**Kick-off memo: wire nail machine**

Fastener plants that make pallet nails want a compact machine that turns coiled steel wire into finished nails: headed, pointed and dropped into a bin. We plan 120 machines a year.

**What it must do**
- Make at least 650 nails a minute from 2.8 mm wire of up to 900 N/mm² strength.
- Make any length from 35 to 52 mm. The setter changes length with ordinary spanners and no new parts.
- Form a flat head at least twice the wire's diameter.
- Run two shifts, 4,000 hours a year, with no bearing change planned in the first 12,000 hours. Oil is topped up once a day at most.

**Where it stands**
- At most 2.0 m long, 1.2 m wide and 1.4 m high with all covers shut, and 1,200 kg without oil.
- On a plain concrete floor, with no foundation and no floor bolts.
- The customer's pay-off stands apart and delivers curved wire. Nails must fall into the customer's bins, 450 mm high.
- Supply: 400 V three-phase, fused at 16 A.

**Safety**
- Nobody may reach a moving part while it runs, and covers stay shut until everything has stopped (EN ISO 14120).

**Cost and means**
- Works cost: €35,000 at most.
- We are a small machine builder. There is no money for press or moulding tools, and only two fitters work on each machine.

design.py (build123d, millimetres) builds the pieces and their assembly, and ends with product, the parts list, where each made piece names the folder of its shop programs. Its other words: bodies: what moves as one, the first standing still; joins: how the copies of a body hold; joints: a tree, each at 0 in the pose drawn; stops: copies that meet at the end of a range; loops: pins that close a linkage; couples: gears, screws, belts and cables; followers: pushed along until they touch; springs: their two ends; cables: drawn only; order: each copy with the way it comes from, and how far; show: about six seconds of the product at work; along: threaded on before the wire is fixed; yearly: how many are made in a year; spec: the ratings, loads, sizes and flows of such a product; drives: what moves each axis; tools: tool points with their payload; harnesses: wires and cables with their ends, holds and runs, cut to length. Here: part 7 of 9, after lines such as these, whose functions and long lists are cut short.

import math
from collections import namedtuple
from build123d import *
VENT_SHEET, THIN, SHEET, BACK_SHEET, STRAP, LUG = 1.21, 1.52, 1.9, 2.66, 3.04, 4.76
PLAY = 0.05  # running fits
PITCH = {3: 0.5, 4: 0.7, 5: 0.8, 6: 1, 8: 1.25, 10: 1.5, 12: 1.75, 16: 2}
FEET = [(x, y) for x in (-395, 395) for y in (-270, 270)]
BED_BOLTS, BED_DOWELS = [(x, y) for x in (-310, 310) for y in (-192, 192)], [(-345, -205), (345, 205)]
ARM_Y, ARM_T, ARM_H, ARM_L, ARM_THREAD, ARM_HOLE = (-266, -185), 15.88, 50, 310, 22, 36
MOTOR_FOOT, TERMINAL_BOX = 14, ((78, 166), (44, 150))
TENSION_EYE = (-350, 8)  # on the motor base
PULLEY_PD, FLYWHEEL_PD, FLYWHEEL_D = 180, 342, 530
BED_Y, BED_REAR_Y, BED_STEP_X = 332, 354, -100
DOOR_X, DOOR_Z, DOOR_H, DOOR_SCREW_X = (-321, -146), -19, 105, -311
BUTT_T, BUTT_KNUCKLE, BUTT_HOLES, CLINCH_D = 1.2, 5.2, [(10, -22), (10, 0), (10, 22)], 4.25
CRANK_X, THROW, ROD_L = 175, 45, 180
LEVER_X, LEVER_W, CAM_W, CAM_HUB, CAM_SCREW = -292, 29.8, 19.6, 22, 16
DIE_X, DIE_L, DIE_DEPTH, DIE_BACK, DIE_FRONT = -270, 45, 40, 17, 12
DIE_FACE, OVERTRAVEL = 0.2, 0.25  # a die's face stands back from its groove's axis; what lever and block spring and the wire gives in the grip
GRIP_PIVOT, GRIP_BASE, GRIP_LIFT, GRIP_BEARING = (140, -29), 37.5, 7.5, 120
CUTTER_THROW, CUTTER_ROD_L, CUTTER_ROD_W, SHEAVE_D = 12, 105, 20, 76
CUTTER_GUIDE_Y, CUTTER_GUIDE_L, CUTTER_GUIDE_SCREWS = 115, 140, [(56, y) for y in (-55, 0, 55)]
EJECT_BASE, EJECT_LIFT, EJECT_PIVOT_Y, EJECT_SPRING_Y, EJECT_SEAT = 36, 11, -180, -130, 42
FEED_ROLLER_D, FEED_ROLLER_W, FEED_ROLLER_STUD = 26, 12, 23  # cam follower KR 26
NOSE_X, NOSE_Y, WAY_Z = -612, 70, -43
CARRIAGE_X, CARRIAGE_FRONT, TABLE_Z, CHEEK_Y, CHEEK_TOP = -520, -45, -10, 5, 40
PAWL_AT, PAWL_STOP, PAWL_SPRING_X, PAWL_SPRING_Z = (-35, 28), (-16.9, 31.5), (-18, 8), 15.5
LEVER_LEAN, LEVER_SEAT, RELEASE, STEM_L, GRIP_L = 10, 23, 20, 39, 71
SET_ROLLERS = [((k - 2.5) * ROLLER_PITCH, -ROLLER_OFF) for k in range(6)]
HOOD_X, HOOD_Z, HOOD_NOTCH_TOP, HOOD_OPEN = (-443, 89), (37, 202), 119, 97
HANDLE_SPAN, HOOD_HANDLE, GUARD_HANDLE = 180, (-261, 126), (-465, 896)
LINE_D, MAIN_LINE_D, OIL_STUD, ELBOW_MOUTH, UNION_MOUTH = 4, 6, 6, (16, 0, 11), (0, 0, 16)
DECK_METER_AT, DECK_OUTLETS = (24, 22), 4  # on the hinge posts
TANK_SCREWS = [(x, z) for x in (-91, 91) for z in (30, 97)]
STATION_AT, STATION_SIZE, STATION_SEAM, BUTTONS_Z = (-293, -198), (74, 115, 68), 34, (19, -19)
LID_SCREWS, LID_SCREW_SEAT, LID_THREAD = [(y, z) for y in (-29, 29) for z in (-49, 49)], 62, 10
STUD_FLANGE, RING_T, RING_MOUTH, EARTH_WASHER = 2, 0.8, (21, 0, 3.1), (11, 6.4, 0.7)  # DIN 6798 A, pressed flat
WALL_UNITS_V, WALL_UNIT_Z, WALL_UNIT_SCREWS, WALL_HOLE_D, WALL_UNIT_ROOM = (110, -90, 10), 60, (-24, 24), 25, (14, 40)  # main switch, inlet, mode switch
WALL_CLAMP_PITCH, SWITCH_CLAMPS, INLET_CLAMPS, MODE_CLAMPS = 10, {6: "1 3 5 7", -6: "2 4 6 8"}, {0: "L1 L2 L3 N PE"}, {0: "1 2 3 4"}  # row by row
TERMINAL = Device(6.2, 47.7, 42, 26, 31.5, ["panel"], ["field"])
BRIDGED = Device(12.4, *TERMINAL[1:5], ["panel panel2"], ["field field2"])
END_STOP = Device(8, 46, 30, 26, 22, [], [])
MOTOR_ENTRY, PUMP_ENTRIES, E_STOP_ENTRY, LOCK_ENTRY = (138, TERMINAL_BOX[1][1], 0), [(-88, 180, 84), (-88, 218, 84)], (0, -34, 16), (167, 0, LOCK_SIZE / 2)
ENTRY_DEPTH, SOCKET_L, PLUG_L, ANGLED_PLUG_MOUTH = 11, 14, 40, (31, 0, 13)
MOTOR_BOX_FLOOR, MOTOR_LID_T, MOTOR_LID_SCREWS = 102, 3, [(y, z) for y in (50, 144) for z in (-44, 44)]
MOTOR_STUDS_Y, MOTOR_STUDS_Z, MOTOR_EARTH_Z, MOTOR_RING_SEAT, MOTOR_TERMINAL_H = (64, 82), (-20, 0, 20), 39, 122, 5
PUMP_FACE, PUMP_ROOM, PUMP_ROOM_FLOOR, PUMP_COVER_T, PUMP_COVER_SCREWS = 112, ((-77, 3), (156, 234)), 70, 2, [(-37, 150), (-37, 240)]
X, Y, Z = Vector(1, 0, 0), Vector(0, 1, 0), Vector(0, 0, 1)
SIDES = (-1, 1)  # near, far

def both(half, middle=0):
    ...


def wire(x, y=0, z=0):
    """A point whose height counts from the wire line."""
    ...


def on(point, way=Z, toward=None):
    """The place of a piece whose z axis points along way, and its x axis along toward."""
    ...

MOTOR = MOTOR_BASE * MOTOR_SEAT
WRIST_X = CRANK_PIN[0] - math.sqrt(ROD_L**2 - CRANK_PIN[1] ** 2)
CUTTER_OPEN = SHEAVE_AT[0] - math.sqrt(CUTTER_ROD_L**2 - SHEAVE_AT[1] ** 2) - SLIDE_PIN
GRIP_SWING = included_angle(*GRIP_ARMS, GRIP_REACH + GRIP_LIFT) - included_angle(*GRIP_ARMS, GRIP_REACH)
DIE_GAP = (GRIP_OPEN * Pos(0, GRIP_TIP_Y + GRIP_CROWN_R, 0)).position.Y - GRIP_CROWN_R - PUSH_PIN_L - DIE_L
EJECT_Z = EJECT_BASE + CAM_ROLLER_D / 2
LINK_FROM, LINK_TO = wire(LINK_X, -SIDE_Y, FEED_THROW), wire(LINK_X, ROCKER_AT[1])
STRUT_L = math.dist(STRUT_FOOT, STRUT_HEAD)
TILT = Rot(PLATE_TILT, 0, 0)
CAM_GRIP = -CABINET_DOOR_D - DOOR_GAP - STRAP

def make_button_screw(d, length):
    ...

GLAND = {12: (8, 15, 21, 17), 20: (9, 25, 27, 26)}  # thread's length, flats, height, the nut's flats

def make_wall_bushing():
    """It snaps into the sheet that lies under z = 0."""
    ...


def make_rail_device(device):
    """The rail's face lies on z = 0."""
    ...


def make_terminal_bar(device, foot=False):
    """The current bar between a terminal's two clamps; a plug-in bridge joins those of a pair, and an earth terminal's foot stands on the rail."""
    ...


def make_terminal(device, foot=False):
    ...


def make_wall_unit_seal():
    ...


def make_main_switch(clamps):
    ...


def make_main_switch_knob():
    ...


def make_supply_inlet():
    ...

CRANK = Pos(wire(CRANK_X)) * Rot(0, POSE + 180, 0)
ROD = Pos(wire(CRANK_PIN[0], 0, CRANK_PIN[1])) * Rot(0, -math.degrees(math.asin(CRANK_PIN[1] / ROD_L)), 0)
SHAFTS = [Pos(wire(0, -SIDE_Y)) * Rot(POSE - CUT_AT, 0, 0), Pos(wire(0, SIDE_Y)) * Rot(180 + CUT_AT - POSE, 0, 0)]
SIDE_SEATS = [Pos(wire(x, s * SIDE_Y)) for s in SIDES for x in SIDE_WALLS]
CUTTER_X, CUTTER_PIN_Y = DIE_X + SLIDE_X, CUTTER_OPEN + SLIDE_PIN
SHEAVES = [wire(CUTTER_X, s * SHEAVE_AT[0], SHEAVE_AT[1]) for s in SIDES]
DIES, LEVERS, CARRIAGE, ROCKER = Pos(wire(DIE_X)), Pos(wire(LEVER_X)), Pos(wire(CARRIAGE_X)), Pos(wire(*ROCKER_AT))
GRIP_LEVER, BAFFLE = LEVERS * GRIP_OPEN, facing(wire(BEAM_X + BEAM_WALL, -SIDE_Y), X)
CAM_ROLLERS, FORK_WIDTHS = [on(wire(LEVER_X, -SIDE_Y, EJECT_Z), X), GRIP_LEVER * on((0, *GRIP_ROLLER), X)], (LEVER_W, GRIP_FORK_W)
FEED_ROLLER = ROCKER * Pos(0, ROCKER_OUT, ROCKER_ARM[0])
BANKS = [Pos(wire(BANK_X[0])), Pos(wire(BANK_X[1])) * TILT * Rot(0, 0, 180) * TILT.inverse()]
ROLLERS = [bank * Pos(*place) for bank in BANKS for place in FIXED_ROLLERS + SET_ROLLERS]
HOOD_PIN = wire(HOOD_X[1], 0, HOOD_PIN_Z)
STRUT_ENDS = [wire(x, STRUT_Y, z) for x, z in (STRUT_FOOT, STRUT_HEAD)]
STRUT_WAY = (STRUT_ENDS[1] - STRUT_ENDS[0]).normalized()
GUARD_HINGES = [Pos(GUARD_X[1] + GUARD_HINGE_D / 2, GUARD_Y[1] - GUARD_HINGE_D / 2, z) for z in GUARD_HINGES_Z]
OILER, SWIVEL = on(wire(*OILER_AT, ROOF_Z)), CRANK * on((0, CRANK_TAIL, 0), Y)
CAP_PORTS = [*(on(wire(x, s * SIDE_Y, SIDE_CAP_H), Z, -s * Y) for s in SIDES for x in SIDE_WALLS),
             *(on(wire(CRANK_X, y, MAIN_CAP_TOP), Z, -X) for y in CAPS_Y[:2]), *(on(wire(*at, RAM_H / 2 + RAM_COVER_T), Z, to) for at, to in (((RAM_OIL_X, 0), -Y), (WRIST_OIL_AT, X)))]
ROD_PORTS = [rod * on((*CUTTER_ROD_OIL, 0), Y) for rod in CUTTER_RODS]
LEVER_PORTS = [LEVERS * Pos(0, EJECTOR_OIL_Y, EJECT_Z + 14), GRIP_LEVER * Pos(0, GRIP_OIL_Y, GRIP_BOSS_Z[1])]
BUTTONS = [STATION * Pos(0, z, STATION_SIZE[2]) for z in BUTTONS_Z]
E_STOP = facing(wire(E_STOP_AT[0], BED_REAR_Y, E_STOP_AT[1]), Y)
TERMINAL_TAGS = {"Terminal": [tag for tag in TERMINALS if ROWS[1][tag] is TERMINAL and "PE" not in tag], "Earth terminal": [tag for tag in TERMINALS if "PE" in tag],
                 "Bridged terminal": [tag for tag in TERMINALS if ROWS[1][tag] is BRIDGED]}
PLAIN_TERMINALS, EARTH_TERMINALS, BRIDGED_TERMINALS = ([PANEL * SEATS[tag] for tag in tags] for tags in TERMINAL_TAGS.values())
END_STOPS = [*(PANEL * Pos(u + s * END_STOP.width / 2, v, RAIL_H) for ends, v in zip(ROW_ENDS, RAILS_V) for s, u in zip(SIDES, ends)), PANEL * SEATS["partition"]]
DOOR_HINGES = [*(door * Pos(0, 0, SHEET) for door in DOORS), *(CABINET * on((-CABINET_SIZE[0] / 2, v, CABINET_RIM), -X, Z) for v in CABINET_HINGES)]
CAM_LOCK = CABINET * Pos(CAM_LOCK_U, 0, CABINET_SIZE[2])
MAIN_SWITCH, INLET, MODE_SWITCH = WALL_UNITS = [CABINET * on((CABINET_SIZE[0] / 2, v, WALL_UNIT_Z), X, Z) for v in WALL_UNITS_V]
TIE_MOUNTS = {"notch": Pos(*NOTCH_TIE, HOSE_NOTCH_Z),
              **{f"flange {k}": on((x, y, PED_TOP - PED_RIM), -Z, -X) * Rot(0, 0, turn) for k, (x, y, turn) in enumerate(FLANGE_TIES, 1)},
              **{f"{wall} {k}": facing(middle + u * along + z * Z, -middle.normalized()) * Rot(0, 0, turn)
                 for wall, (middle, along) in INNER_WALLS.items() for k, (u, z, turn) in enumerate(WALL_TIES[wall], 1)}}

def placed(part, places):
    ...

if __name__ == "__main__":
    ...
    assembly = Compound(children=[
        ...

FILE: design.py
        *placed(make_terminal_bar(TERMINAL), PLAIN_TERMINALS),  # Terminal bar
        *placed(make_terminal(TERMINAL, foot=True), EARTH_TERMINALS),  # Earth terminal
        *placed(make_terminal_bar(TERMINAL, foot=True), EARTH_TERMINALS),  # Earth terminal bar
        *placed(make_terminal(BRIDGED), BRIDGED_TERMINALS),  # Bridged terminal
        *placed(make_terminal_bar(BRIDGED), BRIDGED_TERMINALS),  # Bridged terminal bar
        *placed(make_rail_device(END_STOP), END_STOPS),  # End stop
        *placed(make_wall_bushing(), WALL_UNITS),  # Wall bushing
        *placed(make_wall_unit_seal(), WALL_UNITS),  # Wall unit seal
        MAIN_SWITCH * make_main_switch(SWITCH_CLAMPS),  # Main switch-1
        MAIN_SWITCH * make_main_switch_knob(),  # Main switch knob-1
        MODE_SWITCH * make_main_switch(MODE_CLAMPS),  # Mode switch-1
        MODE_SWITCH * make_main_switch_knob(),  # Mode switch knob-1
        INLET * make_supply_inlet(),  # Supply inlet-1
        *placed(make_button_screw(4, 10), [unit * on((0, v, -THIN), -Z) for unit in WALL_UNITS for v in WALL_UNIT_SCREWS]),  # Wall unit screw
    ])


# ================================================================ the product
GREY, TEAL, BLACKENED, BRIGHT, ZINC = "#70757a paint", "#3aa7ad paint", "blackened steel", "steel", "zinc steel"
IRON, MILD, C45, ALLOY, CASE, TOOL, DC01 = "cast iron GJL-300", "mild steel S235", "steel C45", "alloy steel 42CrMo4", "case-hardening steel 16MnCr5", "tool steel D2", "steel DC01"
NAMES = ("near", "far")
BANK_ROLLERS = len(ROLLERS) // 2
REDUCTION = FLYWHEEL_PD / PULLEY_PD
HEADING_FORCE, CUTTING_FORCE = 90000, 15000


def xyz(v):
    return [round(c, 5) for c in (v.position if isinstance(v, Location) else Vector(v))]


def way(place, axis=Z):
    """An axis of a placed piece, in the product's frame."""
    return (place * Pos(axis)).position - place.position


def made(material, finish, *names, **more):
    return {name: {"folder": name.lower().replace(" ", "_"), "material": material, "finish": finish, **more} for name in names}


def standard(size, *names, finish=BLACKENED):
    return {name: {"bought": size, "finish": finish} for name in names}


def unit(sold_as, *parts):
    """parts: name, material, finish, grams, and its threads."""
    return {name: {"bought": sold_as, "material": material, "finish": finish, "grams": grams, **({"threads": threads} if threads else {})}
            for name, material, finish, grams, *threads in parts}


def thread(male, d, start, end, pitch=None):
    start, end = (p if isinstance(p, tuple) else (0, 0, p) for p in (start, end))
    return {"male": male, "d": d, "pitch": pitch or PITCH[d], "from": xyz(start), "to": xyz(end)}


def gland_thread(d, entry, inward):
    return thread(False, d, entry, tuple(Vector(entry) + ENTRY_DEPTH * inward), 1.5)


def each(name, last, first=1):
    return [f"{name}-{k}" for k in range(first, last + 1)]


def nth(k, *names):
    return [f"{name}-{k}" for name in names]


def joint(name, kind, base, at, axis, **more):
    """The joint bears the name of the body that it moves."""
    return {"name": name, "type": kind, "on": base, "moves": name, "at": xyz(at), "axis": xyz(axis), **more}


def put(copies, *moves):
    """moves: the way out from its place."""
    copies = [copies] if isinstance(copies, str) else copies
    if len(moves) == 1:
        return {"put": copies, "from": xyz(moves[0].normalized()), "travel": round(moves[0].length)}
    return {"put": copies, **({"path": [xyz(move) for move in moves]} if moves else {})}


def stack(move, *steps):
    """One after the other, all from the same side."""
    return [put(copies, move) for copies in steps]


def group(name, *steps):
    return {"group": name, "steps": list(steps)}


OIL_THREAD = thread(True, 8, 0, -OIL_STUD, 1)
SOCKET_THREADS, PLUG_THREAD = [thread(True, 12, 0, -8, 1.5), thread(True, 12, SOCKET_L, 4, 1)], thread(False, 12, -8, 0, 1)
PIECES = {
    **made(IRON, GREY, "Pedestal", "Bed", "Front beam", "Feed bracket", "Flywheel", "Motor pulley", "Main cap", "Outboard cap", "Side cap"),
    **made(IRON, "cast iron", "Ram guide", "Ram cover", "Cutter guide"),
    **made(MILD, GREY, "Motor arm", threads=[thread(False, 10, (-ARM_L, 0, TENSION_EYE[1]), (ARM_THREAD - ARM_L, 0, TENSION_EYE[1]))]),
    **made(MILD, GREY, "Motor plate", "Tension bracket", "Side cover", "Guard stay", "Guard spacer", "Strut post", "Strut lug", "Tray drain", "Near tray strap", "Far tray strap",
           "Hinge rail", "Near hinge post", "Far hinge post", "Nozzle bracket"),
    **made(DC01, GREY, "Side door", "Hinge shim", "Hood", "Vent plate", "Rear cover", "Rear cover front", "Rear cover back", "Drive guard", "Front guard rim", "Rear guard rim", "Guard back",
           "Drip tray", "Cabinet", "Cabinet door", "Cabinet keeper"),
    **made(DC01, BLACKENED, "Beam baffle", "Wiper plate"),
    **made("galvanised steel DX51D", ZINC, "Mounting plate"),
    **made("stainless steel 304", "stainless steel", "Nail chute", "Chute lid", "Chute baffle", "Chute lug"),
    **made(MILD, BLACKENED, "Straightener flange", "Straightener plate", "Counterweight", "Lock bracket"),
    **made(C45, BLACKENED, "Flywheel plate", "Seal cover", "Shaft collar", "Cutter clamp", "Ejector post", "Ejector lever", "Feed disc", "Ball spacer", "Feed link",
           "Feed carriage", "Feed spring post", "Entry guide", "Roller block", "Roller slide", "Roller spacer"),
    **made(C45, BRIGHT, "Motor hinge shaft", "Flywheel spacer", "Abutment ring", "Tension rod", "Wire tube", "Die packing", "Cutter shim", "Cam roller pin", "Grip roller pin"),
    **made(ALLOY, BRIGHT, "Crankshaft", "Connecting rod", "Rod cap", "Side shaft", "Near cutter slide", "Far cutter slide", "Die", "Die block", "Die cap", "Grip lever", "Ram", "Punch holder", "Push pin", "Grip bolt"),
    **made(ALLOY, BLACKENED, "Feed rocker", "Release lever"),
    **made(ALLOY, BLACKENED, "Feed crank screw", "Rocker screw", folder="feed_crank_screw"),
    **made(CASE, BRIGHT, "Crank gear", "Side gear", "Eccentric", "Grip cam", "Ejector cam", "Wrist pin", "Rocker pin", "Grip lever pin"),
    **made("bearing steel 100Cr6", BRIGHT, "Roller"),
    **made("bearing steel 100Cr6", BLACKENED, "Feed finger"),
    **made(TOOL, BRIGHT, "Punch", "Cutter", "Feed block", "Ejector finger"),
    **made("tungsten carbide", "tungsten carbide", "Die insert", "Feed tip"),
    **made("bronze CuSn12", "bronze", "Rod shell", "Cap shell", "Side bush", "Rocker bush", "Ram gib"),
    **made("bronze CuAl10", "bronze", "Wrist bush", "Grip lever bush", "Cutter rod", "Cutter gib", "Near feed gib", "Far feed gib"),
    **made("brass C360", "brass", "Wire nozzle"),
    **made("acetal (POM)", "black plastic", "Release grip"),
    **made("rubber NBR", "black rubber", "Splash flap", "Cutter wiper"),

    # Screws and nuts that ride on moving pieces, and all set screws without a lock nut, go in with medium-strength threadlocker
    **standard("ISO4762 M3x16", "Feed tip screw"), **standard("ISO7380 M4x12", "Wiper screw"), **standard("ISO4026 M6x16", "Cutter gib screw"),
    **standard("ISO4762 M4x12", "Emergency stop screw", "Button box screw", "Tank screw"), **standard("ISO4762 M4x20", "Feed block screw"), **standard("ISO4762 M4x35", "Box lid screw", finish=ZINC),
    **standard("ISO4762 M5x16", "Ejector finger screw"), **standard("ISO4762 M5x20", "Nozzle screw"), **standard("ISO4762 M5x35", "Distributor screw", finish=ZINC),
    **standard("ISO4762 M5x30", "Deck distributor screw", finish=ZINC),
    **standard("ISO4762 M5x50", "Lock screw"), **standard("ISO4762 M6x12", "Chute screw", "Bottle screw"), **standard("ISO4762 M6x16", "Earth screw", finish=ZINC), **standard("ISO4762 M6x20", "Pump screw"),
    **standard("ISO4762 M6x25", "Roller block screw", "Cabinet screw", "Lock bracket screw"), **standard("ISO4762 M8x12", "Door screw", finish=GREY),
    **standard("ISO4762 M8x20", "Stay screw", finish=GREY), **standard("ISO4762 M8x20", "Strut post screw", "Hinge post screw", "Roller screw"), **standard("ISO4762 M8x25", "Seal cover screw", "Cutter clamp screw", "Die cap front screw"),
    **standard("ISO4762 M8x30", "Ejector post screw", "Nozzle bracket screw"), **standard("ISO4762 M8x40", "Cutter guide screw", "Feed gib screw"),
    **standard("ISO4762 M10x25", "Entry guide screw"), **standard("ISO4762 M10x30", "Short bracket screw", finish=GREY),
    **standard("ISO4762 M10x35", "Die screw"), **standard("ISO4762 M10x50", "Die block screw"), **standard("ISO4762 M10x60", "Side cap screw"),
    **standard("ISO4762 M10x70", "Tension rod screw", finish=ZINC), **standard("ISO4762 M10x100", "Die cap screw"), **standard("ISO4762 M10x120", "Ram cover screw", "Long bracket screw"),
    **standard("ISO4762 M12x16", "Upper jack screw", finish=GREY), **standard("ISO4762 M12x25", "Lower jack screw", finish=GREY),
    **standard("ISO4762 M12x30", "Side cover screw", finish=GREY), **standard("ISO4762 M12x45", "Flange screw"), **standard("ISO4762 M12x50", "Rod screw", "Counterweight screw"),
    **standard("ISO4762 M12x80", "Beam screw"), **standard("ISO4762 M16x50", "Bed screw"), **standard("ISO4762 M16x70", "Main cap screw"),
    **standard("ISO7380 M3x8", "Hinge screw", finish=GREY), **standard("ISO7380 M4x6", "Rail screw", "Duct screw", finish=ZINC), **standard("ISO7380 M4x8", "Hood hinge screw", "Baffle screw"),
    **standard("ISO7380 M4x10", "Wall unit screw", "Terminal cover screw", finish=ZINC), **standard("ISO7380 M4x12", "Lock cam screw", "Terminal box screw", finish=ZINC), **standard("ISO7380 M5x8", "Pipe clip screw"),
    **standard("ISO7380 M5x12", "Flap screw", "Tie mount screw", "Hose clip screw"), **standard("ISO7380 M6x12", "Tray screw", finish=GREY), **standard("ISO7380 M8x16", "Lower guard screw"),
    **standard("ISO7380 M8x16", "Handle screw"), **standard("ISO7380 M8x35", "Upper guard screw"),
    **standard("ISO4017 M6x40", "Setting bolt"), **standard("ISO4017 M8x35", "Cutter backing bolt"), **standard("ISO4017 M10x30", "Motor bolt", "Flywheel bolt", finish=ZINC),
    **standard("ISO4017 M10x20", "Tension bracket screw", finish=GREY), **standard("ISO4026 M8x20", "Pulley screw"), **standard("ISO4017 M8x25", "Feed gib bolt"),
    **standard("ISO4026 M6x6", "Punch screw", "Grip lever plug", "Wrist pin plug", "Cutter jam screw"), **standard("ISO4026 M6x10", "Cutter pin screw", "Grip pin screw", "Cam screw", "Cutter side screw"),
    **standard("ISO4026 M8x16", "Cutter set screw"), **standard("ISO4026 M8x10", "Crank gear screw", "Side gear screw"),
    **standard("ISO4026 M8x12", "Arm set screw", "Wrist pin screw"), **standard("ISO4026 M6x12", "Eccentric screw"), **standard("ISO4026 M8x30", "Ram gib screw"),
    **standard("ISO4032 M6", "Setting nut", "Cutter gib nut"), **standard("ISO4032 M8", "Ram gib nut", "Feed gib nut", "Cutter backing nut"), **standard("ISO4032 M12", "Isolator nut", "Tension nut", finish=ZINC),
    **standard("ISO4032 M5", "Guard lock nut"), **standard("ISO4032 M8", "Lower guard nut", finish=GREY),
    **standard("ISO7380 M5x10", "Clip screw"), **standard("ISO4762 M5x10", "Motor earth screw", finish=ZINC), **standard("ISO4032 M5", "Motor terminal nut", finish="brass"),
    **standard("ISO7089 M6", "Earth seat washer", finish=ZINC), **standard("ISO4032 M6", "Earth nut", finish=ZINC), **standard("ISO4032 M10", "Tension rod nut", finish=ZINC),
    **standard("ISO4035 M8x1", "Crank oiler nut"), **standard("ISO4035 M10x1", "Feed roller nut"), **standard("ISO4035 M12", "Link nut"), **standard("ISO4035 M16x1.5", "Grip nut"),
    **standard("ISO4035 M12", "Jack nut", finish=GREY), **standard("ISO4035 M30x1.5", "Holder nut"),
    **standard("ISO7089 M10", "Motor washer", finish=ZINC), **standard("ISO7089 M12", "Isolator washer", finish=ZINC), **standard("ISO7089 M12", "Side cover washer", finish=GREY),
    **standard("ISO4017 M6x12", "Rear cover screw", finish=GREY), **standard("ISO4017 M8x16", "Roller pin bolt"), **standard("ISO2338 12x70", "Ejector spring pin", finish=BRIGHT),
    **standard("ISO2338 5x16", "Side cap dowel", finish=BRIGHT),
    **standard("ISO2338 6x16", "Rod dowel", finish=BRIGHT), **standard("ISO2338 6x40", "Cutter guide dowel", finish=BRIGHT), **standard("ISO2338 8x30", "Bracket dowel", finish=BRIGHT),
    **standard("ISO2338 10x30", "Beam dowel", "Ram guide dowel", "Die block dowel", finish=BRIGHT), **standard("ISO2338 12x30", "Bed dowel", finish=BRIGHT),
    **standard("BEARING 608", "Roller bearing inner", "Roller bearing outer", finish=BRIGHT),
    **standard("BEARING 6311", "Outboard bearing inner", "Outboard bearing outer", finish=BRIGHT),  # like the 608s, sealed and greased for life

    **unit("shoulder screw ISO7379 12 x 30, M10", ("Ejector pivot", ALLOY, BLACKENED, 50, thread(True, 10, 0, -16))),
    **unit("shoulder screw ISO7379 10 x 25, M8", ("Feed finger pivot", ALLOY, BLACKENED, 29, thread(True, 8, 0, -13))),
    **unit("shoulder screw ISO7379 6 x 8, M5", ("Strut pivot", ALLOY, BLACKENED, 6, thread(True, 5, 0, -8))),
    **unit("T-slot nut DIN 508, M10 for slot 12", ("Feed nut", C45, BLACKENED, 21, thread(False, 10, -5, -19))),
    **unit("heavy roll pin 5 x 14, spring steel", ("Shell dowel", "spring steel", BLACKENED, 1.4)),
    **unit("heavy roll pin 5 x 16, spring steel", ("Bush dowel", "spring steel", BLACKENED, 1.6)),
    **unit("heavy roll pin 5 x 20, spring steel", *((name, "spring steel", BLACKENED, 2) for name in ("Feed finger stop", "Post spigot"))),
    **unit("heavy roll pin 5 x 12, spring steel", ("Finger spigot", "spring steel", BLACKENED, 1.2)),
    **unit("heavy roll pin 6 x 60, spring steel", ("Cross pin", "spring steel", BLACKENED, 8.3)),
    **unit("shaft circlip DIN 471 70 x 2.5, groove 67 x 2.65", ("Main bearing circlip", "spring steel", BLACKENED, 22)),
    **unit("hardened parallel pin DIN 6325 16 x 45, 60 HRC", ("Cutter pin", "bearing steel", BRIGHT, 71)),  # m6 in H7 is a transition fit: set screws hold these pins
    **unit("hardened washer DIN 6340 13 x 35 x 5", ("Flange washer", ALLOY, ZINC, 32)),
    **unit("hardened washer DIN 6340 8.4 x 23 x 4", ("Roller pin washer", ALLOY, BLACKENED, 11)),
    **unit("yoke track roller bearing NUTR 20, 20 x 47 x 25, sealed, 28 kN", ("Grip roller", "bearing steel", BRIGHT, 195), ("Grip roller inner", "bearing steel", BRIGHT, 50)),
    **unit("yoke track roller bearing NUTR 15, 15 x 35 x 19, sealed, 15 kN", ("Cam roller", "bearing steel", BRIGHT, 80), ("Cam roller inner", "bearing steel", BRIGHT, 19)),
    **unit("parallel key DIN6885 A 16 x 10 x 90, steel C45", ("Flywheel key", C45, BRIGHT, 108)),
    **unit("parallel key DIN6885 A 18 x 11 x 36, steel C45", ("Crank gear key", C45, BRIGHT, 50)),
    **unit("parallel key DIN6885 A 12 x 8 x 36, steel C45", ("Side gear key", C45, BRIGHT, 25)),
    **unit("parallel key DIN6885 A 12 x 8 x 70, steel C45", ("Cam key", C45, BRIGHT, 51)),
    **unit("compression spring 25 x 5 wire, free length 56, 8 coils, ground, 133 N/mm", ("Die spring", "spring steel", BLACKENED, 72)),
    **unit("compression spring 22 x 4 wire, free length 90, 14 coils, ground, 37 N/mm", ("Ejector spring", "spring steel", BLACKENED, 41)),
    **unit("compression spring 9.5 x 1.8 wire, free length 32.5, 11 coils, ground, 26 N/mm", ("Feed spring", "spring steel", BLACKENED, 5)),
    **unit("spherical roller bearing 22214, 70 x 125 x 31, 208 kN", ("Main bearing outer", "bearing steel", BRIGHT, 620), ("Main bearing inner", "bearing steel", BRIGHT, 930)),
    **unit("rotary shaft seal 70 x 90 x 10, type A, nbr", ("Shaft seal", "rubber NBR", "black rubber", 55)),
    **unit("rod end with barrel roller bearing, male M12, bore 12, shielded and greased, 10 kN, 1100 rpm",
           ("Crank end eye", CASE, ZINC, 62, thread(True, 12, (54, 0, 0), (21, 0, 0))), ("Crank end inner", "bearing steel", BRIGHT, 26)),
    **unit("maintenance-free rod end, PTFE fabric liner, male M12, ball bore 12",
           ("Rod end eye", ZINC, ZINC, 60, thread(True, 12, (54, 0, 0), (21, 0, 0))), ("Rod end ball", "bearing steel", "chrome", 26)),
    **unit("stud track roller bearing KR 26, 26 x 12, M10 x 1, sealed, 5 kN", ("Feed roller", "bearing steel", BRIGHT, 30),
           ("Feed roller stud", "bearing steel", BRIGHT, 32, thread(True, 10, FEED_ROLLER_STUD, 10, 1))),
    **unit("air-cushion machine isolator 176, 500 kg, M12 stud", ("Isolator base", MILD, TEAL, 2600), ("Isolator ring", "rubber NBR", "black rubber", 30),
           ("Isolator cap", MILD, "#3a3a3f paint", 2400, thread(True, 12, 156, 110)), ("Isolator valve", "brass", "nickel", 12)),
    **unit("three-phase motor IEC 112M B3, high output, with side terminal box, 5.5 kW, 1450 rpm, 400 V", ("Motor housing", "cast iron", "#7fb5b0 paint", 35650, gland_thread(20, MOTOR_ENTRY, -Y),
            thread(False, 5, *((x, MOTOR_STUDS_Y[0], MOTOR_EARTH_Z) for x in (MOTOR_RING_SEAT, MOTOR_RING_SEAT - 12))),
            *(thread(False, 4, *((TERMINAL_BOX[0][1] - x, *at) for x in (MOTOR_LID_T, 14))) for at in MOTOR_LID_SCREWS)),
           ("Motor shaft", C45, BRIGHT, 11000),
           ("Motor terminal board", "bakelite", "black plastic", 45), ("Motor terminal", "brass", "brass", 10, thread(True, 5, 10, 0))),
    **unit("terminal box lid 106 x 106 with gasket, IP55", ("Terminal box lid", "cast iron", "#7fb5b0 paint", 240)),  # it comes with the motor
    "Belt": {"bought": "V-belt B73, 17 x 11", "material": "rubber", "finish": "black rubber", "grams": 370, "flexible": True},
    **unit("butt hinge 60 x 34 x 1.2, steel, 9 kg a pair", ("Fixed hinge leaf", DC01, GREY, 15), ("Door hinge leaf", DC01, GREY, 11)),
    **unit("piano hinge 40 x 1.2, 600 long, steel, holes every 60", ("Hood hinge leaf", DC01, GREY, 170), ("Rail hinge leaf", DC01, GREY, 135)),
    **unit("weld-on lift-off hinge, round 16 x 100, pin 9", ("Guard hinge pin", MILD, GREY, 93), ("Guard hinge socket", MILD, GREY, 57)),
    **unit("gas spring 300 N, 215 to 365 between 6 mm eyes", ("Strut tube", MILD, "black paint", 90), ("Strut rod", "steel C35", "chrome", 47)),
    **unit("bow handle 180, M8", ("Handle", "PA6-GF30", "black plastic", 130, *(thread(False, 8, (x, 0, 0), (x, 0, 16)) for x in both(HANDLE_SPAN / 2)))),
    **unit("push-on edge trim 7 x 24 for 2 mm sheet, NBR, left length", ("Near hood edging", "rubber NBR", "#55575a rubber", 120)),
    **unit("push-on edge trim 7 x 24 for 2 mm sheet, NBR, right length", ("Far hood edging", "rubber NBR", "#55575a rubber", 120)),
    **unit("hole plug 46, NBR", ("Inspection plug", "rubber NBR", "#9a9da0 rubber", 20)),
    **unit("wall-mounted central oil pump with timer, float switch and 2 L tank, 230 V 25 W, 15 bar", ("Oil pump", "aluminium", "#e2dccb paint", 2280, *(gland_thread(12, entry, X) for entry in PUMP_ENTRIES),
            *(thread(False, 4, (*at, PUMP_FACE), (*at, PUMP_FACE - 10)) for at in PUMP_COVER_SCREWS), *(thread(False, 4, (x, 132, z), (x, 140, z)) for x, z in TANK_SCREWS)),
           ("Oil tank", "PC", "#8a6a3c plastic", 300)),
    **unit("terminal cover 86 x 102 with gasket, IP54", ("Terminal cover", "PC V0", "#e2dccb plastic", 20)),  # it comes with the pump
    **unit("volumetric oil distributor, 5 outlets of 0.1 ml for 4 mm line", ("Front distributor", "zinc", ZINC, 330), ("Front metering valve", "brass", "brass", 25)),
    **unit("volumetric oil distributor, 3 outlets of 0.1, 0.1 and 0.5 ml for 4 mm line", ("Rear distributor", "zinc", ZINC, 210), ("Rear metering valve", "brass", "brass", 25)),
    **unit("volumetric oil distributor, 4 outlets of 0.2 ml for 4 mm line", ("Deck distributor", "zinc", ZINC, 270), ("Deck metering valve", "brass", "brass", 25)),
    **unit("compression elbow M8 x 1 for 4 mm line", *((name, "brass", "brass", 18, OIL_THREAD) for name in ("Feed oil elbow", "Cap oil elbow", "Guide oil elbow", "Die oil elbow"))),
    **unit("compression union M8 x 1 for 4 mm line", *((name, "brass", "brass", 9, OIL_THREAD) for name in ("Rod oil union", "Lever oil union"))),
    **unit("drip nozzle elbow M8 x 1 for 4 mm line", ("Gear oiler", MILD, BLACKENED, 17, OIL_THREAD)),
    **unit("bulkhead elbow M8 x 1 for 4 mm line", ("Crank oiler", MILD, BLACKENED, 17, OIL_THREAD)),
    **unit("ball-bearing rotary union M8 x 1 for 4 mm line, 1500 rpm", ("Swivel rotor", "brass", "nickel", 12, thread(True, 8, 0, -8, 1)), ("Swivel housing", "brass", "nickel", 25)),
    **unit("blanking plug for a 6 mm compression union", ("Line plug", "brass", "brass", 3)),
    **unit("P-clip 4, nylon, M5", ("Hose clip", "PA66", "black plastic", 1)),
    **unit("P-clip 6, nylon, M5", ("Pipe clip", "PA66", "black plastic", 1)),
    **unit("compression union M14 x 1.5 for 10 mm pipe", ("Drain union", "brass", "brass", 42, thread(True, 14, 0, -10, 1.5))),
    **unit("waste oil bottle 1 L", ("Oil bottle", "HDPE", "#d9dbcf plastic", 105)),
    **unit("wall holder for a 90 mm bottle", ("Bottle holder", ZINC, ZINC, 330)),
    **unit("guard-locking safety switch with front entry, 2 NC for shut and locked, solenoid 24 V 8 W", ("Guard lock", "PA66", "black plastic", 420, gland_thread(12, LOCK_ENTRY, -X))),
    **unit("cranked actuator tongue for a guard lock", ("Lock tongue", "stainless steel 304", "stainless steel", 35)),
    **unit("push button station 74 x 115, two 22 mm buttons, momentary, 1 NO + 2 NC, 24 V",
           ("Button box", "ABS", "black plastic", 85, *(thread(False, 4, (u, v, STATION_SEAM), (u, v, STATION_SEAM - LID_THREAD)) for u, v in LID_SCREWS)),
           ("Button box lid", "ABS", "#f2b313 plastic", 80), ("Button bezel", "PA66", "chrome", 25), ("Contact block", "PA66", "dark grey plastic", 11),
           ("Start button", "PC", "#159a6c plastic", 3), ("Stop button", "PC", "#d5333a plastic", 3)),
    **unit("emergency stop button in a 68 mm box, mushroom head 40, 2 NC, 24 V", ("Emergency stop box", "PC", "#f2b313 plastic", 170, gland_thread(12, E_STOP_ENTRY, Y)),
           ("Emergency stop button", "PC", "#d5333a plastic", 20)),
    **unit("quarter-turn cabinet lock M19 x 1 with keyed T-handle, cam 35", ("Cam lock", "zinc", "chrome", 22, thread(True, 19, 0, -18, 1)), ("Cam lock plug", "zinc", "chrome", 130, thread(False, 4, CAM_GRIP, CAM_GRIP + 9))),
    **unit("lock nut M19 x 1, 22 across flats", ("Cam lock nut", ZINC, ZINC, 3, thread(False, 19, -THIN, -THIN - 3, 1))),
    **unit("ramped cam 35 for a quarter-turn lock", ("Lock cam", ZINC, ZINC, 19)),
    **unit("plain washer 4.3 x 12 x 1", ("Lock cam washer", ZINC, ZINC, 0.8)),
    **unit("aluminium spacer 6.4 x 12 x 8", ("Plate spacer", "aluminium", "aluminium", 2)),
    **unit("DIN rail 35 x 7.5, 308 long", ("Rail", ZINC, ZINC, 110)),
    **unit("motor protection circuit breaker 3 pole, 9 to 14 A, 400 V", ("Motor breaker", "PA66", "light grey plastic", 204)),
    **unit("contactor 3-pole 25 A, coil 24 V DC, with 1 NO + 2 NC mirror contacts", ("Contactor", "PA66", "grey plastic", 254)),
    **unit("DC injection brake module for DIN rail, 400 V, 25 A, with its own braking contactor", ("Injection brake", "PA66", "light grey plastic", 400)),
    **unit("rail power supply 230 V to 24 V, 2.5 A", ("Control supply", "PA66", "#2f4f8f plastic", 330)),
    **unit("safety relay 24 V, two channels", ("Safety relay", "PA66", "yellow plastic", 193)),
    **unit("motor standstill relay 24 V", ("Standstill relay", "PA66", "yellow plastic", 193)),
    **unit("circuit breaker 1 pole, C4, 230 V", ("Control breaker", "PA66", "light grey plastic", 70)),
    **unit("rail terminal 4 mm2", ("Terminal", "PA66", "grey plastic", 6), ("Terminal bar", "brass", "tin", 7)),
    **unit("earth rail terminal 4 mm2, PE", ("Earth terminal", "PA66", "green plastic", 9), ("Earth terminal bar", "brass", "tin", 7)),
    **unit("pair of rail terminals 4 mm2 with plug-in bridge", ("Bridged terminal", "PA66", "light blue plastic", 12), ("Bridged terminal bar", "brass", "tin", 15)),
    **unit("electronic fuse 24 V, 2 A, 6 wide, for DIN rail", ("Control fuse", "PA66", "grey plastic", 38)),
    **unit("end stop 8 for DIN rail 35", ("End stop", "PA66", "dark grey plastic", 8)),
    **unit("slotted wiring duct 25 x 80 with lid, 310 long", ("Wiring duct", "PVC", "grey plastic", 78), ("Duct lid", "PVC", "grey plastic", 18)),
    **unit("slotted wiring duct 25 x 80 with lid, 188 long", ("Side duct", "PVC", "grey plastic", 38), ("Side duct lid", "PVC", "grey plastic", 11)),

    **unit("snap-in grommet bushing for a hole of 25, nylon", ("Wall bushing", "PA66", "black plastic", 1.5)),
    **unit("O-ring 62 x 2.5, NBR", ("Wall unit seal", "rubber NBR", "black rubber", 1.3)),
    **unit("flanged earth weld stud M6 x 12, copper-plated steel", ("Earth stud", MILD, "copper", 4, thread(True, 6, STUD_FLANGE + 0.5, STUD_FLANGE + 12))),
    **unit("blind self-clinching nut M3 for sheet of 1.4 and more", ("Clinch nut", MILD, ZINC, 1, thread(False, 3, 1.4, -6.5))),
    **unit("crimp ring terminal M6 for 2.5 to 6 mm2", ("Ring terminal", "copper", "tin", 2)),
    **unit("crimp ring terminal M5 for 2.5 to 6 mm2", ("Motor ring terminal", "copper", "tin", 2)),
    **unit("toothed lock washer DIN 6798 A 6.4", ("Earth washer", "spring steel", ZINC, 0.4)),
    **unit("nylon dome cable gland M20 x 1.5 for cables of 6 to 12, IP68", ("Motor gland", "PA66", "grey plastic", 12, thread(True, 20, 0, -GLAND[20][0], 1.5))),
    **unit("nylon dome cable gland M12 x 1.5 for cables of 3.5 to 7, IP68",
           *((name, "PA66", "grey plastic", 4, thread(True, 12, 0, -GLAND[12][0], 1.5)) for name in ("Cable gland", "Earth gland"))),
    **unit("M12 panel connector, male, 8 pins, A-coded, 30 V 2 A, thread M12 x 1.5", ("Lock socket", "brass", "nickel", 16, *SOCKET_THREADS)),  # the switches come wired to these
    **unit("M12 panel connector, male, 4 pins, A-coded, 250 V 4 A, thread M12 x 1.5", ("Stop socket", "brass", "nickel", 16, *SOCKET_THREADS)),
    **unit("M12 plug of a PUR cordset, female, straight, 4 pins, A-coded", ("Stop plug", "TPU", "black plastic", 12, PLUG_THREAD)),
    **unit("M12 plug of a PUR cordset, female, angled, 8 pins, A-coded", ("Hood lock plug", "TPU", "black plastic", 14, PLUG_THREAD)),
    **unit("M12 plug of a PUR cordset, female, straight, 8 pins, A-coded", ("Guard lock plug", "TPU", "black plastic", 12, PLUG_THREAD)),
    **unit("lock nut M20 x 1.5, nylon", ("Motor gland nut", "PA66", "grey plastic", 1.6, thread(False, 20, 0, 5, 1.5))),
    **unit("lock nut M12 x 1.5, nylon", ("Cable gland nut", "PA66", "grey plastic", 0.8, thread(False, 12, 0, 5, 1.5))),
    **unit("push-in sleeve grommet, bore 32, for a hole of 36, NBR", ("Deck grommet", "rubber NBR", "black rubber", 24)),
    **unit("sealing plug grommet, bore 4, for a hole of 9, NBR", ("Line grommet", "rubber NBR", "black rubber", 1)),
    **unit("P-clip 6.5, nylon, M5", ("Cable clip", "PA66", "black plastic", 1)),
    **unit("screw-fixed cable tie mount 24 x 16 for ties to 4.8, nylon, M5", ("Tie mount", "PA66", "black plastic", 2)),
    **unit("self-adhesive foam seal 6 x 3, EPDM", ("Door seal", "foam", "black rubber", 6)),
    **unit("enclosed main switch 4 pole, 25 A, 400 V, lockable", ("Main switch", "PC", "#f2b313 plastic", 260, *(thread(False, 4, (0, v, 0), (0, v, 12)) for v in WALL_UNIT_SCREWS)),
           ("Main switch knob", "PA66", "#d5333a plastic", 15)),
    **unit("enclosed cam switch, 3 positions, 2 contacts, 24 V", ("Mode switch", "PC", "light grey plastic", 240, *(thread(False, 4, (0, v, 0), (0, v, 12)) for v in WALL_UNIT_SCREWS)),
           ("Mode switch knob", "PA66", "black plastic", 15)),
    **unit("CEE wall inlet 16 A, 400 V, 3P + N + PE", ("Supply inlet", "PA66", "#d5333a plastic", 210, *(thread(False, 4, (0, v, 0), (0, v, 12)) for v in WALL_UNIT_SCREWS))),
}

ON_SIDE_SHAFT = ("Side shaft", "Side gear", "Side gear key", "Side gear screw", "Cam key", "Eccentric", "Eccentric screw", "Cam screw", "Cross pin")
BODIES = {
    "frame": ["Pedestal-1", "Bed-1"],
    "crank": [*nth(1, "Crankshaft", "Outboard bearing inner", "Flywheel", "Flywheel key", "Flywheel plate", "Flywheel spacer", "Abutment ring", "Swivel rotor"), *each("Flywheel bolt", 2),
              *each("Counterweight", 2), *each("Counterweight screw", 4),
              *(copy for k in (1, 2) for copy in nth(k, "Main bearing inner", "Main bearing circlip", "Crank gear", "Crank gear key", "Crank gear screw"))],
    "oil swivel": ["Swivel housing-1"],
    "motor": nth(1, "Motor shaft", "Motor pulley", "Pulley screw"),
    "connecting rod": [*nth(1, "Connecting rod", "Rod cap", "Wrist bush", "Rod shell", "Cap shell", "Shell dowel"), *each("Rod screw", 2), *each("Rod dowel", 2)],
    "ram": nth(1, "Ram", "Wrist pin", "Wrist pin plug", "Wrist pin screw", "Punch holder", "Holder nut", "Punch", "Punch screw"),
    "near shaft": nth(1, *ON_SIDE_SHAFT, "Ejector cam", "Feed disc", "Feed nut", "Ball spacer", "Crank end inner", "Feed crank screw"),
    "far shaft": [*nth(2, *ON_SIDE_SHAFT), "Grip cam-1", "Shaft collar-1"],
    **{f"{side} cutter rod": nth(k, "Cutter rod", "Rod oil union") for k, side in enumerate(NAMES, 1)},
    **{f"{side} cutter": [f"{side.title()} cutter slide-1", *nth(k, "Cutter", "Cutter shim", "Cutter pin", "Cutter pin screw", "Cutter clamp", "Cutter backing bolt", "Cutter backing nut"),
                          *(copy for kind in ("clamp", "set", "side", "jam") for copy in each(f"Cutter {kind} screw", 2 * k, 2 * k - 1))] for k, side in enumerate(NAMES, 1)},
    "grip lever": [*nth(1, "Grip lever", "Grip lever bush", "Grip lever plug", "Grip bolt", "Grip nut", "Grip roller inner", "Grip roller pin"),
                   *nth(2, "Roller pin washer", "Roller pin bolt", "Lever oil union")],
    "grip roller": ["Grip roller-1"],
    "moving die": ["Die-2", "Die insert-2", "Push pin-1"],
    "ejector": [*nth(1, "Ejector lever", "Ejector finger", "Cam roller inner", "Cam roller pin", "Roller pin washer", "Roller pin bolt", "Lever oil union"), *each("Ejector finger screw", 2)],
    "ejector roller": ["Cam roller-1"],
    "feed link": [*nth(1, "Feed link", "Crank end eye", "Rod end eye"), *each("Link nut", 2)],
    "feed rocker": [*nth(1, "Feed rocker", "Rocker bush", "Rocker screw", "Rod end ball", "Feed roller stud", "Feed roller nut"), "Ball spacer-2"],
    "feed roller": ["Feed roller-1"],
    "feed": [*nth(1, "Feed carriage", "Feed block", "Feed finger pivot", "Feed finger stop", "Feed spring", "Feed spring post", "Post spigot", "Wire nozzle", "Nozzle screw"),
             *each("Feed block screw", 2), "Feed oil elbow-4"],
    "release lever": nth(1, "Feed finger", "Feed tip", "Feed tip screw", "Finger spigot", "Release lever", "Release grip"),
    **{f"roller {k}": nth(k, "Roller", "Roller bearing outer") for k in range(1, len(ROLLERS) + 1)},
    "hood": [*nth(1, "Hood", "Vent plate", "Near hood edging", "Far hood edging", "Hood hinge leaf", "Strut lug", "Handle", "Lock tongue"), *each("Handle screw", 2), "Strut pivot-2"],
    "strut rod": ["Strut rod-1"],
    "strut tube": ["Strut tube-1"],
    "drive guard": [*nth(1, "Drive guard", "Front guard rim", "Rear guard rim"), *each("Guard hinge socket", 2), *nth(2, "Handle", "Lock tongue"), *each("Handle screw", 4, 3)],
    **{f"{side} door": nth(k, "Side door", "Door hinge leaf") for k, side in enumerate(NAMES, 1)},
    **{f"{side} door screw": nth(k, "Door screw") for k, side in enumerate(NAMES, 1)},
    "cabinet door": [*nth(1, "Cabinet door", "Cam lock", "Cam lock nut"), *nth(2, "Cabinet keeper", "Earth stud", "Ring terminal", "Earth washer", "Earth nut"), *each("Door hinge leaf", 4, 3)],
    "cabinet lock": nth(1, "Cam lock plug", "Lock cam", "Lock cam washer", "Lock cam screw"),
    "main switch": ["Main switch knob-1"],
    "mode switch": ["Mode switch knob-1"],
    "start button": ["Start button-1"],
    "stop button": ["Stop button-1"],
    "emergency stop": ["Emergency stop button-1"],
}

RAM_FRONT = CRANK_X - THROW - ROD_L - WRIST_X
UNSCREWED = 3600
JOINTS = [
    joint("crank", "hinge", "frame", CRANK, Y),
    joint("oil swivel", "hinge", "crank", SWIVEL, Y),  # its hose keeps it from turning with the crank
    joint("motor", "hinge", "frame", MOTOR, Y),
    joint("connecting rod", "hinge", "crank", ROD, Y),
    joint("ram", "slide", "frame", wire(WRIST_X), X, range=[RAM_FRONT, RAM_FRONT + 2 * THROW]),
    *(joint(f"{side} shaft", "hinge", "frame", shaft, X) for side, shaft in zip(NAMES, SHAFTS)),
    *(joint(f"{side} cutter rod", "hinge", f"{side} shaft", at, X) for side, at in zip(NAMES, SHEAVES)),
    *(joint(f"{side} cutter", "slide", "frame", wire(CUTTER_X, s * CUTTER_GUIDE_Y), s * Y, range=[-CUTTER_OPEN, 2 * CUTTER_THROW + PLAY - CUTTER_OPEN]) for side, s in zip(NAMES, SIDES)),
    joint("grip lever", "hinge", "frame", wire(LEVER_X, *GRIP_PIVOT), X, range=[0, GRIP_SWING + 0.3]),
    joint("grip roller", "hinge", "grip lever", CAM_ROLLERS[1], X),
    joint("moving die", "slide", "frame", wire(LEVER_X, DIE_L / 2), -Y, range=[0, DIE_GAP + 2 * DIE_FACE]),
    joint("ejector", "hinge", "frame", wire(LEVER_X, EJECT_PIVOT_Y, EJECT_Z), -X, range=[0, 7.5]),
    joint("ejector roller", "hinge", "ejector", CAM_ROLLERS[0], X),
    joint("feed rocker", "hinge", "frame", ROCKER, Z, range=[-16, 19.8]),
    joint("feed roller", "hinge", "feed rocker", FEED_ROLLER, Z),
    joint("feed link", "ball", "feed rocker", LINK_TO, -Y),
    joint("feed", "slide", "frame", wire(CARRIAGE_X, 0, WAY_Z), X, range=[-36.5, 30]),
    joint("release lever", "hinge", "feed", CARRIAGE * Pos(PAWL_AT[0], 0, PAWL_AT[1]), -Y, range=[0, RELEASE]),
    *(joint(f"roller {k}", "hinge", "frame", roller, way(roller)) for k, roller in enumerate(ROLLERS, 1)),
    # hood and drive guard open only once their locks have let go
    joint("hood", "hinge", "frame", HOOD_PIN, Y, range=[0, HOOD_OPEN], holds_by=["Strut tube-1", "Strut rod-1"]),
    joint("strut rod", "hinge", "frame", STRUT_ENDS[0], Y),
    joint("strut tube", "slide", "strut rod", STRUT_ENDS[1], STRUT_WAY, range=[0, 365 - STRUT_L]),
    joint("drive guard", "hinge", "frame", GUARD_HINGES[0], Z, range=[0, 180], lifts_off=True, holds_by="hand"),
    *(joint(f"{side} door screw", "screw", "frame", wire(DOOR_SCREW_X, s * BED_Y, DOOR_Z), s * Y, pitch=PITCH[8], range=[0, UNSCREWED], comes_out=True) for side, s in zip(NAMES, SIDES)),
    *(joint(f"{side} door", "hinge", "frame", hinge * Pos(0, 0, BUTT_KNUCKLE / 2), -s * Z, range=[0, wide], after={f"{side} door screw": UNSCREWED}, holds_by="hand")
      for side, s, hinge, wide in zip(NAMES, SIDES, DOOR_HINGES, (75, 160))),
    joint("cabinet door", "hinge", "frame", DOOR_HINGES[2] * Pos(0, 0, BUTT_KNUCKLE / 2), -Z, range=[0, 175], after={"cabinet lock": 90}, holds_by="hand"),  # then it meets the guard's back
    joint("cabinet lock", "hinge", "cabinet door", CAM_LOCK, -X, range=[0, 90]),
    joint("main switch", "hinge", "frame", MAIN_SWITCH, Y, range=[0, 90]),
    joint("mode switch", "hinge", "frame", MODE_SWITCH, Y, range=[0, 90]),  # run, inch, unlock
    joint("start button", "slide", "frame", BUTTONS[0], X, range=[0, 4]),
    joint("stop button", "slide", "frame", BUTTONS[1], X, range=[0, 4]),
    joint("emergency stop", "slide", "frame", E_STOP, -Y, range=[0, 5]),
]

RAIL_DEVICES = [*nth(1, "Standstill relay", "Safety relay", "Control fuse", "Control supply", "Control breaker", "Injection brake", "Motor breaker"), *each("Contactor", 2), *each("End stop", 2)]
LOWER_DEVICES = [*(nth(k, name, f"{name} bar") for name, tags in TERMINAL_TAGS.items() for k in range(1, len(tags) + 1)), *([stop] for stop in each("End stop", 5, 3))]
JOINS = [
    *([a, b, "weld"] for a, others in {
        "Motor plate-1": each("Motor arm", 2),
        "Straightener plate-1": ["Straightener flange-1"],
        "Hood-1": nth(1, "Vent plate", "Hood hinge leaf", "Strut lug"),
        "Rear cover-1": nth(1, "Rear cover front", "Rear cover back"),
        "Hinge rail-1": nth(1, "Near hinge post", "Far hinge post"),
        "Drive guard-1": nth(1, "Front guard rim", "Rear guard rim"),
        "Rear guard rim-1": ["Front guard rim-1", *each("Guard hinge socket", 2)],
        "Guard back-1": each("Guard hinge pin", 2),
        "Side door-1": ["Door hinge leaf-1"],
        "Side door-2": ["Door hinge leaf-2"],
        "Drip tray-1": nth(1, "Tray drain", "Near tray strap", "Far tray strap"),
        "Nail chute-1": ["Chute lid-1", *each("Chute lug", 2)],
        "Chute lid-1": ["Chute baffle-1"],
        "Cabinet-1": ["Cabinet keeper-1", "Earth stud-1", "Earth stud-3"],
        "Cabinet door-1": ["Cabinet keeper-2", "Earth stud-2", *each("Door hinge leaf", 4, 3)],
    }.items() for b in others),
    *([a, b, "press"] for a, b in [
        *((ring, "Crankshaft-1") for ring in (*each("Main bearing inner", 2), "Outboard bearing inner-1")),
        *(nth(k, "Shaft seal", "Seal cover") for k in (1, 2)),
        *(nth(k, "Cross pin", "Side shaft") for k in (1, 2)),
        *(nth(k, "Roller bearing outer", "Roller") for k in range(1, len(ROLLERS) + 1)),
        *(nth(k, "Bush dowel", "Side cap") for k in range(1, len(SIDE_SEATS) + 1)), ("Shell dowel-1", "Rod cap-1"),
        *((copy, "Connecting rod-1") for copy in ("Wrist bush-1", *each("Rod dowel", 2))), ("Feed disc-1", "Side shaft-1"), ("Wire tube-1", "Bed-1"),
        ("Grip lever bush-1", "Grip lever-1"), ("Ejector spring pin-1", "Ejector post-1"),
        *((dowel, "Bed-1") for name, count in (("Beam dowel", 2), ("Ram guide dowel", 2), ("Die block dowel", 2), ("Cutter guide dowel", 4), ("Side cap dowel", 12)) for dowel in each(name, count)),
        *((nut, "Cabinet-1") for nut in each("Clinch nut", 6)), *((grommet, "Bed-1") for grommet in each("Line grommet", 2)),
        *((dowel, "Pedestal-1") for dowel in each("Bed dowel", 2)), *((dowel, "Front beam-1") for dowel in each("Bracket dowel", 2)),
        ("Rocker bush-1", "Feed rocker-1"), ("Rocker pin-1", "Feed bracket-1"), ("Feed finger stop-1", "Feed carriage-1"), ("Feed spring post-1", "Feed carriage-1"),
        ("Post spigot-1", "Feed spring post-1"), ("Finger spigot-1", "Feed finger-1"),
    ]),
    *([*nth(k, "Die insert", "Die"), "braze"] for k in (1, 2)),  # with silver foil, a batch at a time in the furnace
    *([device, "Rail-1", "snap"] for device in RAIL_DEVICES),
    *([device, "Rail-2", "snap"] for device, *_ in LOWER_DEVICES),
    *([*nth(k, *pair), "snap"] for pair in (("Duct lid", "Wiring duct"), ("Side duct lid", "Side duct")) for k in (1, 2)), *([grommet, "Bed-1", "snap"] for grommet in each("Deck grommet", 2)),
    ["Line plug-1", "Front distributor-1", "crimp"],  # the union's nut closes a compression ring on it
    ["Oil bottle-1", "Bottle holder-1", "rests"], ["Door seal-1", "Cabinet keeper-1", "glue"],
    *([clip, "Crankshaft-1", "snap"] for clip in each("Main bearing circlip", 2)), *([bushing, "Cabinet-1", "snap"] for bushing in each("Wall bushing", 3)),
    ["Near hood edging-1", "Hood-1", "glue"], ["Far hood edging-1", "Hood-1", "glue"], ["Inspection plug-1", "Rear cover-1", "snap"],
]


def crank_end_steps(k, s):
    out = s * Y
    return [
        put(nth(k, "Main bearing inner", "Main bearing outer"), 420 * out), put(f"Main bearing circlip-{k}", 400 * out), put(f"@seal cover {k}", 400 * out),
        put(f"Crank gear key-{k}", 30 * way(CRANK, X)), put(f"Crank gear-{k}", 320 * out), put(f"Crank gear screw-{k}", 30 * way(CRANK, X)),
    ]


def side_shaft_group(k, cam, end):
    radial = way(SHAFTS[k - 1], Y)
    front, middle, rear = each("Side bush", 3 * k, 3 * k - 2)
    return group(
        f"side shaft {k}", put(f"Side shaft-{k}"), put(f"Cam key-{k}", 20 * radial), put(f"Eccentric-{k}", -150 * X), put(f"Eccentric screw-{k}", 40 * radial),
        put(f"Cutter rod-{k}", -150 * X), put(cam, -120 * X), put(f"Cam screw-{k}", 50 * radial), put(front, -80 * X), put(end, -40 * X), put(f"Cross pin-{k}", 80 * radial),
        put(middle, 370 * X), put(rear, 100 * X), put(f"Side gear key-{k}", 20 * radial), put(f"Side gear-{k}", 60 * X), put(f"Side gear screw-{k}", 50 * radial))


def cutter_steps(k, s):
    inward = -s * Y
    return [
        group(f"cutter slide {k}", put(f"Cutter guide-{k}"), put(f"Cutter gib-{k}", 30 * Z), put(f"{NAMES[k - 1].title()} cutter slide-1", 160 * inward), put(f"Guide oil elbow-{k}", 20 * X),
              *stack(40 * X, *(each(f"Cutter {kind}", 2 * k, 2 * k - 1) for kind in ("side screw", "jam screw", "gib screw", "gib nut"))),
              *stack(40 * inward, *nth(k, "Cutter wiper", "Wiper plate"), each("Wiper screw", 2 * k, 2 * k - 1)),
              put(f"Cutter backing nut-{k}", 40 * Z), put(f"Cutter backing bolt-{k}", 100 * inward)),
        put(f"@cutter slide {k}", 36 * inward, 200 * Z), put([*each("Cutter guide screw", 3 * k, 3 * k - 2), *each("Cutter guide dowel", 2 * k, 2 * k - 1)], 120 * Z),
        put(f"Cutter pin-{k}", 50 * X, 100 * Z), put(f"Cutter pin screw-{k}", 60 * Z), put(f"Rod oil union-{k}", 60 * way(ROD_PORTS[k - 1])),
    ]


def cam_roller_steps(k, s, roller):
    return [put(nth(1, roller, f"{roller} inner"), 50 * s * Y), put(f"{roller} pin-1", -50 * X),
            *stack(30 * X, *nth(k, "Roller pin washer", "Roller pin bolt")), put(f"Lever oil union-{k}", 30 * way(LEVER_PORTS[k - 1]))]


def bank_steps(k):
    bank, rollers = BANKS[k - 1], range((k - 1) * BANK_ROLLERS + 1, k * BANK_ROLLERS + 1)
    up, side, slides = way(bank), way(bank, Y), (k * len(SET_ROLLERS), (k - 1) * len(SET_ROLLERS) + 1)
    return [
        *(group(f"roller {n}", put(f"Roller-{n}"), put(nth(n, "Roller bearing inner", "Roller bearing outer"), 20 * up)) for n in rollers),
        group(f"bank {k}", put(f"Roller block-{k}"), put(each("Roller slide", *slides), 60 * side),
              *stack(40 * up, [f"Roller spacer-{n}" for n in rollers], [f"@roller {n}" for n in rollers], [f"Roller screw-{n}" for n in rollers]),
              *stack(-50 * side, each("Setting nut", *slides), each("Setting bolt", *slides))),
    ]


def side_steps(k, s):
    out = 60 * s * Y
    return [
        group(f"side door {k}", put(f"Side door-{k}"), put(nth(k, "Fixed hinge leaf", "Door hinge leaf"), out)),
        *stack(out, f"Hinge shim-{k}", f"@side door {k}", each("Hinge screw", 3 * k, 3 * k - 2), f"Door screw-{k}",
               [f"Front distributor-{k}", *each("Front metering valve", 5 * k, 5 * k - 4)], [f"Rear distributor-{k}", *each("Rear metering valve", 3 * k, 3 * k - 2)],
               [*each("Distributor screw", 2 * k, 2 * k - 1), *each("Distributor screw", 2 * k + 4, 2 * k + 3)]),
    ]


def deck_meter_steps(k, s):
    return [put([f"Deck distributor-{k}", *each("Deck metering valve", k * DECK_OUTLETS, (k - 1) * DECK_OUTLETS + 1)], -80 * X, 150 * Z),
            put(each("Deck distributor screw", 2 * k, 2 * k - 1), 31 * s * Y, 200 * Z)]


OFF_BASE, ALONG_BASE, ALONG_ROD, OFF_PLATE = way(MOTOR), way(MOTOR, X), way(ROD, X), way(TILT)
ORDER = [
    # pedestal, bed and motor
    put("Pedestal-1"),
    *(put(nth(k, "Isolator base", "Isolator ring", "Isolator cap", "Isolator valve"), -100 * Z) for k in range(1, len(FEET) + 1)),
    *stack(40 * Z, each("Isolator washer", 4), each("Isolator nut", 4)),
    *(put(f"{name}-{k}", 30 * way(mount), -Vector(mount.position.X, mount.position.Y), 400 * Z) for k, mount in enumerate(TIE_MOUNTS.values(), 1) for name in ("Tie mount", "Tie mount screw")),
    put("Cable gland-12", -20 * Y),
    # the nine caps were honed on the bed; they come off numbered, and each goes back on its own seat
    group("bed", put("Bed-1"), put("Drain union-1", -150 * Z), put(each("Side cap dowel", 12), 60 * Z),
          *stack(120 * Z, *(each(name, 2) for name in ("Ram guide dowel", "Die block dowel", "Deck grommet", "Line grommet")), "Cable gland-9")),
    *stack(100 * Z, each("Bed dowel", 2), "@bed"), *(put(f"Bed screw-{k}", -150 * Z, -x * X, y * Y) for k, (x, y) in enumerate(BED_BOLTS, 1)),
    group("front beam", put("Front beam-1"), *stack(100 * X, "Beam baffle-1", each("Baffle screw", 2))),
    *stack(-100 * X, each("Beam dowel", 2), "@front beam", [*each("Beam screw", 4), *each("Bracket dowel", 2)]),
    group("motor base", put("Motor plate-1"), put(each("Motor arm", 2), -30 * OFF_BASE)),
    put("@motor base", 60 * Z, -200 * Y), put("Motor hinge shaft-1", -160 * Y), put(each("Arm set screw", 2), 60 * OFF_BASE, -200 * Y),
    *stack(-40 * Y, "Tension bracket-1", "Tension bracket screw-1"),
    group("tension rod", put("Tension rod-1"), put("Tension nut-1", 90 * Z)),
    put("@tension rod", -80 * Z, -80 * Y), put("Tension rod nut-1", -40 * Y), put("Tension rod screw-1", -80 * ALONG_BASE), put("Tension nut-2", 70 * Z),
    # the motor gets its cable on the bench, and takes it along into the pedestal
    group("motor", put([*nth(1, "Motor housing", "Motor shaft", "Motor terminal board"), *each("Motor terminal", 3)]), put("Motor gland-2", 20 * Y),
          *stack(60 * ALONG_BASE, each("Motor ring terminal", 4), [*each("Motor terminal nut", 3), "Motor earth screw-1"], "Terminal box lid-1", each("Terminal box screw", 4))),
    put("@motor", -400 * Y),
    put(each("Motor washer", 4), 5 * OFF_BASE, -260 * Y), put(each("Motor bolt", 4), 31 * OFF_BASE, -260 * Y),
    # crank and ram
    put("Ram guide-1", 120 * Z),
    *(group(f"seal cover {k}", put(f"Seal cover-{k}"), put(f"Shaft seal-{k}", 20 * s * Y)) for k, s in enumerate(SIDES, 1)),
    group("wrist pin", put("Wrist pin-1"), put("Wrist pin plug-1", -20 * Y)),
    group("rod and ram", put("Connecting rod-1"), put("Wrist bush-1", 50 * Y), put(["Rod shell-1", *each("Rod dowel", 2)], 50 * ALONG_ROD), put("Ram-1", -80 * X), put("@wrist pin", 80 * Y),
          put("Wrist pin screw-1", 20 * X), *stack(-60 * X, "Punch holder-1", "Holder nut-1", "Punch-1"), put("Punch screw-1", 30 * Z)),
    group("crank", put("Crankshaft-1"), *crank_end_steps(1, -1), *crank_end_steps(2, 1), put("Abutment ring-1", -170 * Y), put(["Outboard bearing inner-1", "Outboard bearing outer-1"], -160 * Y),
          *stack(-100 * way(CRANK, X), each("Counterweight", 2), each("Counterweight screw", 4)),
          put("Flywheel spacer-1", -150 * Y), put("Flywheel key-1", 30 * way(CRANK, X)), put(nth(1, "Swivel rotor", "Swivel housing"), 30 * Y),
          put("@rod and ram", -140 * ALONG_ROD), *stack(100 * ALONG_ROD, "Cap shell-1", "Rod cap-1", "Shell dowel-1", each("Rod screw", 2))),
    *stack(200 * Z, "@crank", [*each("Main cap", 2), "Outboard cap-1"], each("Main cap screw", 6), "Ram gib-1"),
    *stack(40 * Y, each("Ram gib screw", 2), each("Ram gib nut", 2)), *stack(130 * Z, "Ram cover-1", each("Ram cover screw", 6)),
    # side shafts and tools
    side_shaft_group(1, "Ejector cam-1", "Feed disc-1"), side_shaft_group(2, "Grip cam-1", "Shaft collar-1"),
    put(["@side shaft 1", "@side shaft 2"], -12 * X, 200 * Z),
    *stack(80 * Z, each("Side cap", 6), each("Bush dowel", 6), each("Side cap screw", 12), each("Cap oil elbow", len(CAP_PORTS))),
    put(each("Nozzle bracket", 2), 80 * Z), *(put(nth(k, "Seal cover screw", "Nozzle bracket screw"), 35 * s * Y) for k, s in enumerate(SIDES, 1)), put(each("Gear oiler", 2), 20 * Z),
    *cutter_steps(1, -1), *cutter_steps(2, 1),
    *stack(80 * Z, each("Cutter shim", 2), each("Cutter", 2), each("Cutter clamp", 2), each("Cutter clamp screw", 4), each("Cutter set screw", 4)),
    group("grip lever", put("Grip lever-1"), put("Grip lever bush-1", 40 * X), put("Grip lever plug-1", 30 * way(GRIP_LEVER, Y)), *cam_roller_steps(2, 1, "Grip roller"),
          put("Grip nut-1", 80 * way(GRIP_LEVER)), put("Grip bolt-1", -80 * way(GRIP_LEVER, Y))),
    *(group(f"die {k}", put(f"Die-{k}"), put(f"Die insert-{k}", 50 * X)) for k in (1, 2)),  # brazed as blanks, then ground and sunk as a pair
    group("dies", put("Die block-1"), *stack(50 * Z, ["@die 1", "@die 2"], "Die packing-1"), put("Die screw-1", -40 * Y), put("Die spring-1", 40 * Z), put("Push pin-1", 130 * Y),
          put("@grip lever", 80 * Y), put("Grip lever pin-1", 70 * X), put("Grip pin screw-1", 90 * Z)),
    *stack(130 * Z, "@dies", "Die cap-1", [*each("Die cap screw", 4), *each("Die cap front screw", 2), "Die block screw-1", "Die oil elbow-1"]), put("Wire tube-1", -140 * X),
